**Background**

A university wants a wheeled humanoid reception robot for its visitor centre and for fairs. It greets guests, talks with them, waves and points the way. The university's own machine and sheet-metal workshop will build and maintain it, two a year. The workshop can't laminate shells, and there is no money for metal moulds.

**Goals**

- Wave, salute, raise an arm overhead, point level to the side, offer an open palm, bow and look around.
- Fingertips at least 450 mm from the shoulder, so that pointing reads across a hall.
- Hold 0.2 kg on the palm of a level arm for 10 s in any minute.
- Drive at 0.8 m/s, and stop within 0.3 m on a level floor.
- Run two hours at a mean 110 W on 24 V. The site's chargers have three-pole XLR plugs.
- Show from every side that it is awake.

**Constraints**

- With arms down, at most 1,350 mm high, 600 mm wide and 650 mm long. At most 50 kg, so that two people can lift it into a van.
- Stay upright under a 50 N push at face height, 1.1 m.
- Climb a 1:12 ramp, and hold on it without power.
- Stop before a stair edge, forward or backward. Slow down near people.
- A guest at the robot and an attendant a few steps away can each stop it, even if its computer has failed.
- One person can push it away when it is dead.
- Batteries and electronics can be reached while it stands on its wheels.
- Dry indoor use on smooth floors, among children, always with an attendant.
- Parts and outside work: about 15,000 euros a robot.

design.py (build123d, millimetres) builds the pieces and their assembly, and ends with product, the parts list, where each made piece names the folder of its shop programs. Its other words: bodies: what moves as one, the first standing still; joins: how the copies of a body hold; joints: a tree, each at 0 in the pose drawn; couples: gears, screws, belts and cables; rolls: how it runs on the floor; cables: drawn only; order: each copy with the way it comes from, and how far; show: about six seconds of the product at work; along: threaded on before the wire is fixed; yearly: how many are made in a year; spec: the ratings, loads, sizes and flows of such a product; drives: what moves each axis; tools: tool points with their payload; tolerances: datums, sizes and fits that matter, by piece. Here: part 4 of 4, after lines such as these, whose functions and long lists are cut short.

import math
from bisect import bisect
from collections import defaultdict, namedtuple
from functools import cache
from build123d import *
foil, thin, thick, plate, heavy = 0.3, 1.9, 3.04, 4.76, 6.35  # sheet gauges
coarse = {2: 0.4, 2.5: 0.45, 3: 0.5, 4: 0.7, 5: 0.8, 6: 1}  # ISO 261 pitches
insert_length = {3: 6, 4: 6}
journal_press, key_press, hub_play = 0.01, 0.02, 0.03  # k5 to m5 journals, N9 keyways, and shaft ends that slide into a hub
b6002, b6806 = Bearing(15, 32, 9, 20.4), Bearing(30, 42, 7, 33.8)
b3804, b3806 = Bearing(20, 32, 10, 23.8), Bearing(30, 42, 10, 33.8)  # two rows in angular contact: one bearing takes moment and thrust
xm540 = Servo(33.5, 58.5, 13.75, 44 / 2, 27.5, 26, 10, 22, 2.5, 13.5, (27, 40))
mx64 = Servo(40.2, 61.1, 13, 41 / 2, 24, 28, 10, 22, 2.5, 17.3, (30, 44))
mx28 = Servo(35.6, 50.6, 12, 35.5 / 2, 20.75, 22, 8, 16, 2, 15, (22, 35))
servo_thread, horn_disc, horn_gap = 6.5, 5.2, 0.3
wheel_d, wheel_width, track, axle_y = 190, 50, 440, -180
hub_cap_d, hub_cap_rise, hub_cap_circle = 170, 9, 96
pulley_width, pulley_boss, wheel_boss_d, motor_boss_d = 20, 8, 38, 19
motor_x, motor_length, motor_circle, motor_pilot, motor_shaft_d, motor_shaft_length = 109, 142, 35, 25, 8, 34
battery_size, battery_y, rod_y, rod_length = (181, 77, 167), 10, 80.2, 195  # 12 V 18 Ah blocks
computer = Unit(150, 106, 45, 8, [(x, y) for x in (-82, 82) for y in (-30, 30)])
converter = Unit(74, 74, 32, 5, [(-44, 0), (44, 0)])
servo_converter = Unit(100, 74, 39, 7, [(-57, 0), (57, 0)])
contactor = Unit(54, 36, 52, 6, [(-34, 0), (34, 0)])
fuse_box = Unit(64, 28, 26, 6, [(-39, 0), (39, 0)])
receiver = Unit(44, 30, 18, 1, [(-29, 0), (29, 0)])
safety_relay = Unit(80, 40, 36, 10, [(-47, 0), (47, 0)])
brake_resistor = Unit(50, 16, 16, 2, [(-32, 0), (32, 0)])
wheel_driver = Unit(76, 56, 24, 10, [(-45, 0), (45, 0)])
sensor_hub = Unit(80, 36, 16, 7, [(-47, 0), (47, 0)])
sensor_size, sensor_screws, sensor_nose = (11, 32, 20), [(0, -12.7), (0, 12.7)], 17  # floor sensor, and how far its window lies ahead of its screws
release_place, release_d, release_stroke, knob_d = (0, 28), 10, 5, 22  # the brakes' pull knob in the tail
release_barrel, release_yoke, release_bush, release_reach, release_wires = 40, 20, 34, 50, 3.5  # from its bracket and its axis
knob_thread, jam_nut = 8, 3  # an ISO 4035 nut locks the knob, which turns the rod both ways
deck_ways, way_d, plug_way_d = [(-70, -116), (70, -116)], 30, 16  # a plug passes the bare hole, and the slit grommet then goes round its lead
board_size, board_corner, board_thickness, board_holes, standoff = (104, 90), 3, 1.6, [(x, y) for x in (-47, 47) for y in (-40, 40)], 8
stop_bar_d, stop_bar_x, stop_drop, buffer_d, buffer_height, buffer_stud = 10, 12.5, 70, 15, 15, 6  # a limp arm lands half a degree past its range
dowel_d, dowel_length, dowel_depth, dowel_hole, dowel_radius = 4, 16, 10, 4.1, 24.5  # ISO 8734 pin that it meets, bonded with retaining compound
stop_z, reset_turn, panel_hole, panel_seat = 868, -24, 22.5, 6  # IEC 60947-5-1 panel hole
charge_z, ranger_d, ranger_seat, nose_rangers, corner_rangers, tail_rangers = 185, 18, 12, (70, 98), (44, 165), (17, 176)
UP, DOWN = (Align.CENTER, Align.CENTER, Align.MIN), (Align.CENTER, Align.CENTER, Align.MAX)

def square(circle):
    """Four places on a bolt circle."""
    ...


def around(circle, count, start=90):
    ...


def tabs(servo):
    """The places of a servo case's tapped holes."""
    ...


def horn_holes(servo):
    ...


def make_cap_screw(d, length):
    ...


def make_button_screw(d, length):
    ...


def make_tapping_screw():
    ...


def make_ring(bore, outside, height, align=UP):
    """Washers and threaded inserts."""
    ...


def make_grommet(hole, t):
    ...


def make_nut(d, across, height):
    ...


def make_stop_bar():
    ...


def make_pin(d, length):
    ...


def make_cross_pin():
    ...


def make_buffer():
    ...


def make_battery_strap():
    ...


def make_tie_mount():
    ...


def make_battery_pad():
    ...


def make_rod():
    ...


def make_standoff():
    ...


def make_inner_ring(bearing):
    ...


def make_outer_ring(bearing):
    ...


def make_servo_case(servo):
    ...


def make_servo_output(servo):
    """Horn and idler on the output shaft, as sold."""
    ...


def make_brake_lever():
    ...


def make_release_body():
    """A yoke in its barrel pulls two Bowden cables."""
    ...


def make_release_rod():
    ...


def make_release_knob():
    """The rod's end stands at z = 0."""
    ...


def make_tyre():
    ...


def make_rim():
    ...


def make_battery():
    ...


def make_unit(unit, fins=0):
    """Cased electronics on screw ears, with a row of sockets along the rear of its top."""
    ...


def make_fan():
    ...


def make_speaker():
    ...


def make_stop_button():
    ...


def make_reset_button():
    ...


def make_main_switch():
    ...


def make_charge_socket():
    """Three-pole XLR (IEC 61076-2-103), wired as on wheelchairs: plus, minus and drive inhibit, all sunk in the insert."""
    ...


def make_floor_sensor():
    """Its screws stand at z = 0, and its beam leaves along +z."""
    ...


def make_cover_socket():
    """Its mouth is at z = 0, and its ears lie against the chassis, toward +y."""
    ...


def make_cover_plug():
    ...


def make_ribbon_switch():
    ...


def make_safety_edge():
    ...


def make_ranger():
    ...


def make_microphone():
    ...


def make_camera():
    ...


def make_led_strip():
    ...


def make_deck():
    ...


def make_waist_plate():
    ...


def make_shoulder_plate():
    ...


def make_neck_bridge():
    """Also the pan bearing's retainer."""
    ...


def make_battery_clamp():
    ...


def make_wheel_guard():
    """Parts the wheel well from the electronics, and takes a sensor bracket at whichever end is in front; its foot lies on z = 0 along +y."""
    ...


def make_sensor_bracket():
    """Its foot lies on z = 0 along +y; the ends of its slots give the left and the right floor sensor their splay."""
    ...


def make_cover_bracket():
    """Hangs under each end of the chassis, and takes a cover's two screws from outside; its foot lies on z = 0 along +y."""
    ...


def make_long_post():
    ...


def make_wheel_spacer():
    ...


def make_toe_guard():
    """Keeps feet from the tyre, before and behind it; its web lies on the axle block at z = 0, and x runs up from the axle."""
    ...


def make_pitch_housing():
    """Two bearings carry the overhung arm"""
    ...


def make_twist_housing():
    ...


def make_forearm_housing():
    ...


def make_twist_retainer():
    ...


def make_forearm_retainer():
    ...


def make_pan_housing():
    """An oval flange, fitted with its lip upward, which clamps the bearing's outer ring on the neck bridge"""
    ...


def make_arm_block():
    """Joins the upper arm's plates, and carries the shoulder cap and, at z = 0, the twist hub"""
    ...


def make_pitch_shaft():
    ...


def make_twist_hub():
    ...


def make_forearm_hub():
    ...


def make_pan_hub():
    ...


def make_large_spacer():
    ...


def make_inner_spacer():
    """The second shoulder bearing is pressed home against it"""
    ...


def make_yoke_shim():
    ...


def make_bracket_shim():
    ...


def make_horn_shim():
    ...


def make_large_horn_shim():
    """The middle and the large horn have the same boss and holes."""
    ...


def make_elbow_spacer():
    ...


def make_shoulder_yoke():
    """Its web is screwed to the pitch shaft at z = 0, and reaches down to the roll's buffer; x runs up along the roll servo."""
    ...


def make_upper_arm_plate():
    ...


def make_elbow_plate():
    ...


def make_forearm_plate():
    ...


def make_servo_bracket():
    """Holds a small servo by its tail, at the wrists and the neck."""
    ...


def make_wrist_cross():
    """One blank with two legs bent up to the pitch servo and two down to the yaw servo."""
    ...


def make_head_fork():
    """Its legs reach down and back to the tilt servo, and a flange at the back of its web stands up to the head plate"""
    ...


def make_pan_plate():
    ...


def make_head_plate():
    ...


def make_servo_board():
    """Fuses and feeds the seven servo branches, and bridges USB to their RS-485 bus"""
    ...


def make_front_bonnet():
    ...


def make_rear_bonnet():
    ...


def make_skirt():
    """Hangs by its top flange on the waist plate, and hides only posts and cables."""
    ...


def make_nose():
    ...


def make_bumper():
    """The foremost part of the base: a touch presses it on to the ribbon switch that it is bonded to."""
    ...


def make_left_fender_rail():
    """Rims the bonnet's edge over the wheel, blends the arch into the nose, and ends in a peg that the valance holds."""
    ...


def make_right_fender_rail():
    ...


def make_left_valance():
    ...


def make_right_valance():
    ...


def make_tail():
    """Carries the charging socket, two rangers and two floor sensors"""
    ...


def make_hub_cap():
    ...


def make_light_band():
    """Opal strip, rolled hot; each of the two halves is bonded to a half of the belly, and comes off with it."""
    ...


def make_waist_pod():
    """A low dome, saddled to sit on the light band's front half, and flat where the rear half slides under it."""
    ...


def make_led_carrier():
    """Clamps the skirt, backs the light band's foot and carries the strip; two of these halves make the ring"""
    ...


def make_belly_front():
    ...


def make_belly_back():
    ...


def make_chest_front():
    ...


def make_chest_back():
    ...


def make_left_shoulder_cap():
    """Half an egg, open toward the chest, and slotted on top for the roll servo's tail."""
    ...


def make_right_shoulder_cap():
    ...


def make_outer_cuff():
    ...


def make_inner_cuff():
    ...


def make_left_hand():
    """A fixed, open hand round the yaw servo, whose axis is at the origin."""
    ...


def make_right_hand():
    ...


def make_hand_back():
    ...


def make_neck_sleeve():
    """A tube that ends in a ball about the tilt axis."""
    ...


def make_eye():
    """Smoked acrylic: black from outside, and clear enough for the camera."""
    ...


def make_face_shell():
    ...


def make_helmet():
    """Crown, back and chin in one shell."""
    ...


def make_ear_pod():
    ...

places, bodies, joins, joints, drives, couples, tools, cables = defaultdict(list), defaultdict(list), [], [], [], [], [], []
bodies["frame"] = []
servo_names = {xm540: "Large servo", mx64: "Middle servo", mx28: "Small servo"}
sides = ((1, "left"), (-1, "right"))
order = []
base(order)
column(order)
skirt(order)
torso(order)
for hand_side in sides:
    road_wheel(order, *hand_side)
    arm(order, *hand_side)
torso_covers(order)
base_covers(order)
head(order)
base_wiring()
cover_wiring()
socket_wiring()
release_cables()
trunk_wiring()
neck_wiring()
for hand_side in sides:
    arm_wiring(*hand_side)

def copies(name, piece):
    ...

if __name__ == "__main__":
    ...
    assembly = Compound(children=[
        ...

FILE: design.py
        *copies("Wheel guard", make_wheel_guard()),  # Wheel guard
        *copies("Button screw M4x8, thread lock", make_button_screw(4, 8)),  # Button screw M4x8, thread lock
        *copies("Chassis grommet", make_grommet(way_d, heavy)),  # Chassis grommet
        *copies("Wheel driver", make_unit(wheel_driver, 9)),  # Wheel driver
        *copies("Computer", make_unit(computer, 17)),  # Computer
        *copies("Logic converter", make_unit(converter, 9)),  # Logic converter
        *copies("Servo converter", make_unit(servo_converter, 12)),  # Servo converter
        *copies("Fuse box", make_unit(fuse_box)),  # Fuse box
        *copies("Contactor", make_unit(contactor)),  # Contactor
        *copies("Radio stop", make_unit(receiver)),  # Radio stop
        *copies("Safety relay", make_unit(safety_relay)),  # Safety relay
        *copies("Brake resistor", make_unit(brake_resistor)),  # Brake resistor
        *copies("Sensor hub", make_unit(sensor_hub)),  # Sensor hub
        *copies("Cover bracket", make_cover_bracket()),  # Cover bracket
        *copies("Sensor bracket", make_sensor_bracket()),  # Sensor bracket
        *copies("Floor sensor", make_floor_sensor()),  # Floor sensor
        *copies("Cover socket", make_cover_socket()),  # Cover socket
        *copies("Cover plug", make_cover_plug()),  # Cover plug
        *copies("Brake lever", make_brake_lever()),  # Brake lever
        *copies("Release body", make_release_body()),  # Release body
        *copies("Release rod", make_release_rod()),  # Release rod
        *copies("Release nut", make_nut(release_d, 14, 3)),  # Release nut
        *copies("Jam nut M6", make_nut(6, 10, jam_nut)),  # Jam nut M6
        *copies("Release knob", make_release_knob()),  # Release knob
        *copies("Battery pad", make_battery_pad()),  # Battery pad
        *copies("Battery", make_battery()),  # Battery
        *copies("Battery strap", make_battery_strap()),  # Battery strap
        *copies("Battery rod", make_rod()),  # Battery rod
        *copies("Lock nut M6", make_nut(6, 10, 6)),  # Lock nut M6
        *copies("Battery clamp", make_battery_clamp()),  # Battery clamp
        *copies("Deck", make_deck()),  # Deck
        *copies("Large grommet", make_grommet(way_d, plate)),  # Large grommet
        *copies("Fan", make_fan()),  # Fan
        *copies("Cap screw M4x20, thread lock", make_cap_screw(4, 20)),  # Cap screw M4x20, thread lock
        *copies("Long post", make_long_post()),  # Long post
        *copies("Waist plate", make_waist_plate()),  # Waist plate
        *copies("Standoff", make_standoff()),  # Standoff
        *copies("Servo board", make_servo_board()),  # Servo board
        *copies("Button screw M3x6", make_button_screw(3, 6)),  # Button screw M3x6
        *copies("Skirt", make_skirt()),  # Skirt
        *copies("LED carrier", make_led_carrier()),  # LED carrier
        *copies("Button screw M4x10", make_button_screw(4, 10)),  # Button screw M4x10
        *copies("LED strip", make_led_strip()),  # LED strip
        *copies("Shoulder plate", make_shoulder_plate()),  # Shoulder plate
        *copies("Speaker", make_speaker()),  # Speaker
        *copies("Button screw M3x8", make_button_screw(3, 8)),  # Button screw M3x8
        *copies("Pitch housing", make_pitch_housing()),  # Pitch housing
        *copies("Bearing 6806 outer ring", make_outer_ring(b6806)),  # Bearing 6806 outer ring
        *copies("Bearing 6806 inner ring", make_inner_ring(b6806)),  # Bearing 6806 inner ring
        *copies("Large spacer", make_large_spacer()),  # Large spacer
        *copies("Pitch shaft", make_pitch_shaft()),  # Pitch shaft
        *copies("Inner spacer", make_inner_spacer()),  # Inner spacer
        *copies("Large horn shim", make_large_horn_shim()),  # Large horn shim
        *copies("Cap screw M2.5x5, thread lock", make_cap_screw(2.5, 5)),  # Cap screw M2.5x5, thread lock
        *copies("Large servo", make_servo_case(xm540)),  # Large servo
        *copies("Large servo horn", make_servo_output(xm540)),  # Large servo horn
        *copies("Cap screw M2.5x16, thread lock", make_cap_screw(2.5, 16)),  # Cap screw M2.5x16, thread lock
        *copies("Cross pin", make_cross_pin()),  # Cross pin
        *copies("Stop dowel", make_pin(dowel_d, dowel_length)),  # Stop dowel
        *copies("Tie mount", make_tie_mount()),  # Tie mount
        *copies("Shoulder yoke", make_shoulder_yoke()),  # Shoulder yoke
        *copies("Roll buffer", make_buffer()),  # Roll buffer
        *copies("Yoke shim", make_yoke_shim()),  # Yoke shim
        *copies("Small grommet", make_grommet(plug_way_d, thick)),  # Small grommet
        *copies("Button screw M2.5x8, thread lock", make_button_screw(2.5, 8)),  # Button screw M2.5x8, thread lock
        *copies("Cap screw M4x12, thread lock", make_cap_screw(4, 12)),  # Cap screw M4x12, thread lock
        *copies("Neck bridge", make_neck_bridge()),  # Neck bridge
        *copies("Pan housing", make_pan_housing()),  # Pan housing
        *copies("Pan hub", make_pan_hub()),  # Pan hub
        *copies("Small servo", make_servo_case(mx28)),  # Small servo
        *copies("Small servo horn", make_servo_output(mx28)),  # Small servo horn
        *copies("Cap screw M2x8, thread lock", make_cap_screw(2, 8)),  # Cap screw M2x8, thread lock
        *copies("Bearing 3806 outer ring", make_outer_ring(b3806)),  # Bearing 3806 outer ring
        *copies("Bearing 3806 inner ring", make_inner_ring(b3806)),  # Bearing 3806 inner ring
        *copies("Button screw M3x12, thread lock", make_button_screw(3, 12)),  # Button screw M3x12, thread lock
        *copies("Pan plate", make_pan_plate()),  # Pan plate
        *copies("Servo bracket", make_servo_bracket()),  # Servo bracket
        *copies("Bracket shim", make_bracket_shim()),  # Bracket shim
        *copies("Horn shim", make_horn_shim()),  # Horn shim
        *copies("Cap screw M2x20, thread lock", make_cap_screw(2, 20)),  # Cap screw M2x20, thread lock
        *copies("Cap screw M2x6, thread lock", make_cap_screw(2, 6)),  # Cap screw M2x6, thread lock
        *copies("Head fork", make_head_fork()),  # Head fork
        *copies("Neck sleeve", make_neck_sleeve()),  # Neck sleeve
        *copies("Wheel spacer", make_wheel_spacer()),  # Wheel spacer
        *copies("Tyre", make_tyre()),  # Tyre
        *copies("Wheel rim", make_rim()),  # Wheel rim
        *copies("Hub cap", make_hub_cap()),  # Hub cap
        *copies("Toe guard", make_toe_guard()),  # Toe guard
        *copies("Twist housing", make_twist_housing()),  # Twist housing
        *copies("Twist hub", make_twist_hub()),  # Twist hub
        *copies("Twist retainer", make_twist_retainer()),  # Twist retainer
        *copies("Middle servo", make_servo_case(mx64)),  # Middle servo
        *copies("Middle servo horn", make_servo_output(mx64)),  # Middle servo horn
        *copies("Arm block", make_arm_block()),  # Arm block
        *copies("Cap screw M2.5x25, thread lock", make_cap_screw(2.5, 25)),  # Cap screw M2.5x25, thread lock
        *copies("Upper arm plate", make_upper_arm_plate()),  # Upper arm plate
        *copies("Stop bar", make_stop_bar()),  # Stop bar
        *copies("Elbow plate", make_elbow_plate()),  # Elbow plate
        *copies("Elbow spacer", make_elbow_spacer()),  # Elbow spacer
        *copies("Forearm housing", make_forearm_housing()),  # Forearm housing
        *copies("Bearing 3804 outer ring", make_outer_ring(b3804)),  # Bearing 3804 outer ring
        *copies("Bearing 3804 inner ring", make_inner_ring(b3804)),  # Bearing 3804 inner ring
        *copies("Forearm retainer", make_forearm_retainer()),  # Forearm retainer
        *copies("Forearm hub", make_forearm_hub()),  # Forearm hub
        *copies("Cap screw M2x16, thread lock", make_cap_screw(2, 16)),  # Cap screw M2x16, thread lock
        *copies("Wrist cross", make_wrist_cross()),  # Wrist cross
        *copies("Left hand", make_left_hand()),  # Left hand
        *copies("Hand back", make_hand_back()),  # Hand back
        *copies("Forearm plate", make_forearm_plate()),  # Forearm plate
        *copies("Outer cuff", make_outer_cuff()),  # Outer cuff
        *copies("Inner cuff", make_inner_cuff()),  # Inner cuff
        *copies("Left shoulder cap", make_left_shoulder_cap()),  # Left shoulder cap
        *copies("Right hand", make_right_hand()),  # Right hand
        *copies("Right shoulder cap", make_right_shoulder_cap()),  # Right shoulder cap
        *copies("Belly front", make_belly_front()),  # Belly front
        *copies("Insert M4", make_ring(4, 5, insert_length[4], DOWN)),  # Insert M4
        *copies("Light band", make_light_band()),  # Light band
        *copies("Microphone", make_microphone()),  # Microphone
        *copies("Waist pod", make_waist_pod()),  # Waist pod
        *copies("Belly back", make_belly_back()),  # Belly back
        *copies("Chest front", make_chest_front()),  # Chest front
        *copies("Chest back", make_chest_back()),  # Chest back
        *copies("Stop button", make_stop_button()),  # Stop button
        *copies("Reset button", make_reset_button()),  # Reset button
        *copies("Panel nut", make_nut(22, 27, 5)),  # Panel nut
        *copies("Button screw M4x8", make_button_screw(4, 8)),  # Button screw M4x8
        *copies("Front bonnet", make_front_bonnet()),  # Front bonnet
        *copies("Nose", make_nose()),  # Nose
        *copies("Ribbon switch", make_ribbon_switch()),  # Ribbon switch
        *copies("Bumper", make_bumper()),  # Bumper
        *copies("Ranger", make_ranger()),  # Ranger
        *copies("Ranger nut", make_nut(ranger_d, 24, 4)),  # Ranger nut
        *copies("Left fender rail", make_left_fender_rail()),  # Left fender rail
        *copies("Right fender rail", make_right_fender_rail()),  # Right fender rail
        *copies("Rear bonnet", make_rear_bonnet()),  # Rear bonnet
        *copies("Tail", make_tail()),  # Tail
        *copies("Charge socket", make_charge_socket()),  # Charge socket
        *copies("Left valance", make_left_valance()),  # Left valance
        *copies("Right valance", make_right_valance()),  # Right valance
        *copies("Main switch", make_main_switch()),  # Main switch
        *copies("Safety edge", make_safety_edge()),  # Safety edge
        *copies("Button screw M5x10", make_button_screw(5, 10)),  # Button screw M5x10
        *copies("Helmet", make_helmet()),  # Helmet
        *copies("Insert M3", make_ring(3, 4, insert_length[3], DOWN)),  # Insert M3
        *copies("Head plate", make_head_plate()),  # Head plate
        *copies("Button screw M3x6, thread lock", make_button_screw(3, 6)),  # Button screw M3x6, thread lock
        *copies("Face shell", make_face_shell()),  # Face shell
        *copies("Eye", make_eye()),  # Eye
        *copies("Ear pod", make_ear_pod()),  # Ear pod
        *copies("Camera", make_camera()),  # Camera
        *copies("Tapping screw 2.2x6.5", make_tapping_screw()),  # Tapping screw 2.2x6.5
        *copies("Button screw M3x12", make_button_screw(3, 12)),  # Button screw M3x12
    ])


# ================================================================ the product

BLUE, WHITE, BLACK, BRIGHT = "#0c5f93 paint", "#f1f0e4 paint", "#1a1b1e anodised aluminium", "anodised aluminium"
SHEET, BAR = "aluminium 5052-H32", "aluminium 6061-T6"


def made(material, finish, *names):
    return {name: {"folder": name.lower().replace(" ", "_"), "material": material, "finish": finish} for name in names}


def bought(name, finish, grams, threads=(), **more):
    return {"bought": name, "finish": finish, "grams": grams, **({"threads": list(threads)} if threads else {}), **more}


def threads(d, points, top, bottom, male=False, pitch=None):
    return [{"male": male, "d": d, "pitch": pitch or coarse[d], "from": [x, y, top], "to": [x, y, bottom]} for x, y in points]


def servo_pieces(servo, name, grams):
    case = [t for s in (1, -1) for t in threads(servo.screw, tabs(servo), s * servo.face, s * (servo.face - servo_thread))]
    horn = [t for s in (1, -1) for t in threads(servo.screw, horn_holes(servo), s * servo.horn, s * (servo.horn - horn_disc))]
    return {servo_names[servo]: bought(name, "black plastic", grams - 14, case), servo_names[servo] + " horn": bought(name, "aluminium", 14, horn)}


def fastener(name):
    kind, _, size = name.partition(",")[0].split()
    return {"bought": {"Cap": "ISO4762", "Button": "ISO7380", "Set": "ISO4026", "Tapping": "TAPPING"}[kind] + " " + size}


caster_name = "sprung swivel caster, 75 mm polyurethane wheel, 135 high"
gearmotor_name = ("DC motor 24 V 60 W, 42 mm, geared 20:1 to 160 rpm, with 500-line encoder, suppression capacitors "
                  "and spring-applied brake 0.1 N m with monitored hand release")
release_name = "twist-lock pull control, M10 bush and M6 rod end, with two Bowden cables"
wheel_name = "wheel 190 x 50, solid rubber tyre on an aluminium rim, 15 mm keyed bore"
bearings = {6806: ("ball bearing 6806-2RS, 30 x 42 x 7", 9, 17),  # grams of the inner and the outer ring
            3806: ("double-row angular contact ball bearing 3806-2RS, 30 x 42 x 10", 12, 22),
            3804: ("double-row angular contact ball bearing 3804-2RS, 20 x 32 x 10", 8, 16)}

pieces = {
    **made("ABS", BLUE, "Front bonnet", "Rear bonnet"),
    **made("ABS", WHITE, "Skirt"),
    **made("PA12", BLUE, "Nose", "Bumper", "Tail", "Left valance", "Right valance", "Left fender rail", "Right fender rail", "Chest front", "Chest back",
           "Left shoulder cap", "Right shoulder cap", "Hand back", "Neck sleeve", "Helmet", "Ear pod", "Waist pod"),
    **made("PA12", WHITE, "Hub cap", "Belly front", "Belly back", "Left hand", "Right hand", "Face shell"),
    **{name: {**piece, "inside": "white plastic"} for name, piece in made("PA12", BLUE, "Outer cuff", "Inner cuff").items()},
    **made("PA12", "white plastic", "LED carrier"),
    **made("acrylic", "#bfeeff plastic", "Light band"),
    **made("acrylic", "#101418 plastic", "Eye"),
    **made(SHEET, BRIGHT, "Deck", "Waist plate", "Battery clamp", "Motor mount", "Bearing retainer", "Elbow plate", "Forearm plate", "Servo bracket",
           "Wrist cross", "Head fork", "Head plate", "Pan plate", "Elbow spacer"),
    **made("mild steel S235", "black paint", "Chassis plate", "Cover bracket"),
    **made("stainless steel 304", "stainless steel", "Yoke shim", "Bracket shim", "Horn shim", "Large horn shim"),
    **made(SHEET, BLACK, "Shoulder plate", "Neck bridge", "Shoulder yoke", "Upper arm plate", "Wheel guard", "Sensor bracket", "Twist retainer",
           "Forearm retainer", "Toe guard"),
    **made("aluminium 6063-T6", BRIGHT, "Short post", "Long post"),
    **made(BAR, BLACK, "Pitch housing", "Twist housing", "Forearm housing", "Pan housing", "Arm block", "Axle block"),
    **made(BAR, "aluminium", "Twist hub", "Forearm hub", "Pan hub", "Large spacer", "Inner spacer", "Axle spacer", "Wheel spacer"),
    **made("steel C45", "blackened steel", "Axle", "Pitch shaft"),
    **made("FR4", "green", "Servo board"),
    **servo_pieces(xm540, "bus servo actuator, XM540-W270 class, 12 V 4.4 A, 10.6 N m stall, 272:1, absolute encoder, RS-485", 165),
    **servo_pieces(mx64, "bus servo actuator, MX-64 class, 12 V, 6 N m stall, 200:1, absolute encoder, RS-485", 135),
    **servo_pieces(mx28, "bus servo actuator, MX-28 class, 12 V, 2.5 N m stall, 193:1, absolute encoder, RS-485", 77),
    **{name: fastener(name) for name in places if " screw " in name},
    **{f"Insert M{d}": {"bought": f"INSERT M{d}x{length}"} for d, length in insert_length.items()},
    **{f"Bearing 6002 {part} ring": {"bought": "BEARING 6002"} for part in ("inner", "outer")},
    **{f"Bearing {size} {part} ring": bought(name, "steel", g) for size, (name, *grams) in bearings.items() for part, g in zip(("inner", "outer"), grams)},
    "Washer M5": {"bought": "ISO7089 M5"},
    "End washer": bought("hardened shaft-end washer 6.4 x 20 x 3", "zinc steel", 7),
    "Chassis grommet": bought("slit grommet for a 30 mm hole in a 6 mm panel", "black rubber", 5, material="rubber"),
    "Large grommet": bought("slit grommet for a 30 mm hole in a 5 mm panel", "black rubber", 4, material="rubber"),
    "Small grommet": bought("slit grommet for a 16 mm hole in a 3 mm panel", "black rubber", 1, material="rubber"),
    "Battery pad": bought("self-adhesive foam pad 20 x 100 x 3.5, faced with PTFE film", "black foam", 1, material="foam"),
    "Battery strap": bought("self-adhesive webbing pull loop, 25 mm", "black fabric", 4, material="fabric"),
    "Tie mount": bought("self-adhesive cable tie mount 19 x 19 with its tie", "black plastic", 1),
    "Roll buffer": bought("rubber buffer 15 x 15 with M4 stud", "black rubber", 6, threads(4, [(0, 0)], 0, -buffer_stud, True)),
    "Stop bar": bought("round aluminium spacer 10 x 55, tapped M4 at both ends", "aluminium", 11,
                       [t for s in (1, -1) for t in threads(4, [(0, 0)], s * xm540.horn, s * (xm540.horn - 12))]),
    "Cross pin": bought("slotted spring pin ISO 8752, 5 x 40", "blackened steel", 4),
    "Stop dowel": bought("hardened dowel pin ISO 8734, 4 x 16", "steel", 2),
    "Jam nut M6": {"bought": "ISO4035 M6"},
    "Lock nut M6": bought("prevailing-torque nut ISO 7042 M6", "zinc steel", 3, threads(6, [(0, 0)], 6, 0)),
    "Battery rod": {"bought": f"ROD M6x{rod_length}"},
    "Key": bought("parallel key DIN 6885 A 5 x 5 x 20", "steel", 4),
    "Standoff": bought("hexagon standoff M3 x 8, male and female", "brass", 2, threads(3, [(0, 0)], standoff, 2) + threads(3, [(0, 0)], 0, -4, True)),
    "Gearmotor": bought(gearmotor_name, "steel", 985, threads(4, square(motor_circle), 0, -8)),
    "Gearmotor shaft": bought(gearmotor_name, "steel", 20),
    "Brake lever": bought(gearmotor_name, "steel", 5),
    "Release body": bought(release_name, "zinc steel", 60, threads(release_d, [(0, 0)], release_bush, 0, True, 1)),
    "Release rod": bought(release_name, "stainless steel", 15, threads(6, [(0, 0)], release_reach, release_reach - 14, True)),
    "Release nut": bought("panel nut M10 x 1", "zinc steel", 2, threads(release_d, [(0, 0)], 3, 0, pitch=1)),
    "Release knob": bought("mushroom knob 22 mm, M6", "black plastic", 5, threads(6, [(0, 0)], 1, -knob_thread)),
    "Cover socket": bought("blind-mate drawer connector, socket half, 24 ways of 5 A", "black plastic", 14),
    "Cover plug": bought("blind-mate drawer connector, plug half that floats 1.5 each way, 24 ways of 5 A", "black plastic", 10),
    "Wheel pulley": bought("toothed pulley HTD 5M, 36 teeth, 38 mm boss, 15 mm keyed bore", "aluminium", 150),
    "Motor pulley": bought("toothed pulley HTD 5M, 18 teeth, 8 mm D bore", "aluminium", 32,
                           [{"male": False, "d": 4, "pitch": coarse[4], "from": [motor_boss_d / 2, 0, -pulley_boss / 2], "to": [3.4, 0, -pulley_boss / 2]}]),
    "Belt": bought("toothed belt HTD 300-5M-15", "black rubber", 18),
    "Long belt": bought("toothed belt HTD 500-5M-15", "black rubber", 30),
    "Tyre": bought(wheel_name, "black rubber", 620, material="rubber"),
    "Wheel rim": bought(wheel_name, "dark grey paint", 520, threads(4, around(hub_cap_circle, 3), wheel_width, wheel_width - 10)),
    "Caster plate": bought(caster_name, "zinc steel", 190),
    "Caster fork": bought(caster_name, "zinc steel", 380),
    "Caster wheel": bought(caster_name, "dark grey plastic", 130),
    "Battery": bought("sealed lead battery 12 V 18 Ah, 181 x 77 x 167", "dark grey plastic", 5800),
    "Computer": bought("fanless mini PC 12 V 25 W with Wi-Fi, USB and audio amplifier", BLACK, 1100),
    "Servo converter": bought("DC-DC converter 24 V to 12 V 50 A, finned, fused", "aluminium", 560),
    "Logic converter": bought("DC-DC converter 24 V to 12 V 10 A, finned, fused, with a second output of 1.1 A", "aluminium", 280),
    "Contactor": bought("contactor 24 V DC 50 A with a 10 A break contact, coil 2 W with diode", "black plastic", 210),
    "Fuse box": bought("covered fuse box with blade fuses of 40, 7.5 and 5 A and a charging relay", "black plastic", 75),
    "Radio stop": bought("radio stop receiver 24 V with relay", "grey plastic", 35),
    "Safety relay": bought("safety relay 24 V, two channels, with two safety contacts, two four-wire edge inputs, manual reset, inhibit input and status output",
                           "dark grey plastic", 150),
    "Brake resistor": bought("aluminium-housed resistor 1 ohm 50 W", "aluminium", 35),
    "Sensor hub": bought("USB input module 5 V, eight channels", "grey plastic", 45),
    "Floor sensor": bought("laser distance sensor 24 V, class 1, 1 m, 3 degree beam, switching output, with plug", "black plastic", 12,
                           [{"male": False, "d": 3, "pitch": coarse[3], "from": [sensor_size[0] / 2, y, 0], "to": [-sensor_size[0] / 2, y, 0]}
                            for _, y in sensor_screws]),
    "Ribbon switch": bought("self-adhesive ribbon switch 19 x 4, 156 long, 24 V, four-wire", "black rubber", 14, material="rubber"),
    "Safety edge": bought("self-adhesive pressure-sensitive edge 16 x 10, cut to length, 24 V, four-wire", "black rubber", 90, material="rubber"),
    "Wheel driver": bought("two-channel motor driver 24 V 2 x 15 A, with separately fed brake outputs and enable, encoder, limit and USB inputs",
                           "aluminium", 130),
    "Fan": bought("fan 60 x 15, 12 V 1.5 W", "black plastic", 40),
    "Speaker": bought("loudspeaker 66 mm, 8 ohm 5 W", "black plastic", 110),
    "Stop button": bought("emergency stop button 22 mm, latching, 24 V 3 A", "#c0281e plastic", 40, threads(22, [(0, 0)], 0, -16, True, 1)),
    "Reset button": bought("flush push button 22 mm, 24 V 3 A", "#1c4fb0 plastic", 20, threads(22, [(0, 0)], 0, -16, True, 1)),
    "Main switch": bought("rotary main switch 22 mm, 24 V 40 A", "black plastic", 110, threads(22, [(0, 0)], 7, -panel_seat, True, 1)),
    "Panel nut": bought("panel nut M22 x 1", "black plastic", 3, threads(22, [(0, 0)], 5, 0, pitch=1)),
    "Charge socket": bought("three-pole XLR charging socket 24 V 8 A, M22 body", "nickel", 25, threads(22, [(0, 0)], 0, -16, True, 1)),
    "Ranger": bought("ultrasonic distance sensor M18, 5 V, with plug", "#0a2436 plastic", 12, threads(ranger_d, [(0, 0)], 0, -24, True, 1)),
    "Ranger nut": bought("panel nut M18 x 1", "black plastic", 2, threads(ranger_d, [(0, 0)], 4, 0, pitch=1)),
    "Microphone": bought("electret microphone capsule 9.7 mm", "black plastic", 1),
    "Camera": bought("USB board camera 5 V", "black plastic", 9),
    "LED strip": bought("blue LED strip 12 V 6 W, 600 x 10 x 3, cast in silicone, self-adhesive", "#3fa9ff plastic", 20, material="silicone"),
}


def journal_band(bearing, z):
    """From the foot of ISO 286 k5 to the top of m5, which fine turning holds; counted from the size as drawn."""
    low, high = (0.002, 0.017) if bearing.bore > 18 else (0.001, 0.015)
    return {"at": [(bearing.bore + journal_press) / 2, 0, z], "size": [round(low - journal_press, 3), round(high - journal_press, 3)]}


def both(**moves):
    return {f"{word} {joint.replace('_', ' ')}": value for _, word in sides for joint, value in moves.items()}


product = {
    "name": "Wheeled humanoid reception robot",
    "yearly": 2,
    "pieces": pieces,
    "bodies": dict(bodies),
    "joins": joins,
    "joints": joints,
    "couples": couples,
    "drives": drives,
    "tools": tools,  # the hands don't grip: the payload is what may lie on a palm
    "tolerances": {
        **{name: {"features": [{"at": [0, 0, -b6806.width / 2], "size": "H7"}]}
           for name in ("Axle block", "Pitch housing", "Twist housing", "Forearm housing", "Pan housing")},
        **{name: {"features": [journal_band(bearing, z) for z in heights]} for name, bearing, heights in (
            ("Axle", b6002, (5, 30)), ("Pitch shaft", b6806, (5,)), ("Twist hub", b3806, (5,)), ("Forearm hub", b3804, (5,)), ("Pan hub", b3806, (4,)))},
    },
    "rolls": {"along": [0, -1, 0], "wheels": [[f"{word} {joint}", f"{piece}-{k}"] for k, (_, word) in enumerate(sides, 1) for joint,
                                              piece in (("wheel", "Tyre"), ("caster wheel", "Caster wheel"))]},

    # Supply rails
    #   24 V main: two batteries in series, a 40 A fuse next to them, and the main switch, in 5 mm cores of 6 mm2.
    #     The charge socket joins it ahead of the switch, through 5 A and a relay in the fuse box, so that its plus contact is dead without a charger.
    #     The relay's coil lies between the batteries' plus and the third pole, which a charger's plug ties to minus.
    #     From that pole's second way in the cover socket, a thin core beside the plus in the red lead goes to the coil.
    #   24 V logic, 7.5 A fuse: behind the switch. It feeds the logic converter, and from that one's inlet the safety relay and the radio stop.
    #   24 V brakes, 0.5 A: from the logic rail through the safety relay's second contact to the wheel driver's brake supply and enable input.
    #   24 V drives, 40 A at peak: behind the contactor. It feeds the wheel driver, set to 7 A a motor, and the servo converter.
    #   12 V servos, 50 A: servo converter to the board in 5 mm cores of 6 mm2. All sixteen servos at stall take 45 A.
    #     Each shoulder: 8.8 A at stall, 7.5 A blade fuse, 1 mm2, spliced to a 4 mm spur of 0.5 mm2 for each of its two servos.
    #     Each arm twist and elbow: 8.2 A at stall, 7.5 A fuse, 0.75 mm2 in the 5.5 mm six-core trunk, with a 4 mm spur for each.
    #     Each wrist's three servos: 4.2 A at stall, 3 A fuse, 0.34 mm2 in the trunk and on in a 3 mm chain. Neck: 2.8 A, 3 A fuse.
    #     No servo's plug carries over 1.8 A at rated torque; a stall is cut by its overload limit within a second.
    #   12 V logic, 10 A: logic converter to the computer, and from its 1.1 A output to the fan and the light band, 0.6 A together. It stays on after a stop.
    # Stop circuit
    #   The stop button, the radio stop, a charger's plug, a touch on bumper or safety edge, or a cover drawn off drops the safety relay, and with it the contactor.
    #     It tells the computer, and closes again only by the reset button.
    #     Its second contact disables the wheel driver and cuts the brakes' coils, which the rolling motors would otherwise go on feeding.
    #   Without power the wheel brakes close: 4 N m a wheel stops the robot from full speed in 0.2 m, and a 1:12 ramp asks 1.8.
    #     The knob in the tail opens both by Bowden cables; about 25 N then rolls the robot, a third of what tips it.
    #     The wheel driver reads their monitors, and doesn't drive while one is pulled.
    #   The contactor's break contact puts 1 ohm across the servo rail, so that the servos brake as generators and raised arms sink on to their buffers or stops.
    # Drives and sensors
    #   Wheel motors, their encoders and brakes: the wheel driver's two channels and brake outputs, one 6 mm ten-core cable each.
    #   Four floor sensors: the wheel driver's limit inputs, which halt the wheels without the computer. They find an edge over 0.3 m before a wheel does.
    #   Six rangers: the sensor hub. With anything within 0.6 m the robot creeps at 0.07 m/s, so that a touch has 0.1 J. These ten have 3 mm three-cores.
    #   Ribbon switch and safety edge: a 4 mm four-core each to the safety relay. Leads from a cover pass its plug and socket; charging takes two ways a pole.
    #   A stalled wheel or 0.3 s without commands also halts the wheels.
    #   Where the motors have to hold the robot back, as down a ramp, the computer keeps to 0.6 m/s.
    #   Sixteen servos, each with its own driver and encoder: the board's RS-485 bus, a twisted pair in each branch.
    #   Wheel driver, sensor hub, board and camera: the computer's USB. Speaker and microphone: its audio sockets, a pair of cores each.
    #   Stop button: a 4 mm four-core to the safety relay. Reset button: a pair of cores. Contactor coil, charge inhibit and status: 3 mm leads to it.
    #   Brake supply and enable: a 3 mm two-core from the safety relay to the wheel driver, whose minus is their return.
    "cables": cables,
    "order": order,
    "show": [
        {"move": {"roll": 400, "neck pan": -25}, "seconds": 1.2},
        {"move": {**both(shoulder_pitch=45, arm_twist=-40, elbow=85, forearm_twist=10, wrist_pitch=35, wrist_yaw=20), "neck pan": 0, "neck tilt": 30},
         "seconds": 1.3},
        {"move": {"right shoulder pitch": 20, "right shoulder roll": 60, "right arm twist": 60, "right elbow": 110, "right forearm twist": -70,
                  "right wrist pitch": 0, "neck tilt": 0,
                  "left shoulder pitch": 10, "left arm twist": 0, "left elbow": 30, "left wrist pitch": 0}, "seconds": 1.3},
        {"move": {"right elbow": 70, "right wrist yaw": -25}, "seconds": 0.5},
        {"move": {"right elbow": 110, "right wrist yaw": 25}, "seconds": 0.5},
        {"move": {**both(shoulder_pitch=0, shoulder_roll=0, arm_twist=0, elbow=0, forearm_twist=0, wrist_yaw=0), "left shoulder pitch": 40,
                  "left shoulder roll": 55, "left elbow": 20,
                  "left forearm twist": 80, "neck pan": 55}, "seconds": 1.4},
    ],
    "spec": {"grams": 45000, "volts": 24, "watts": 110, "run_hours": 2},
}
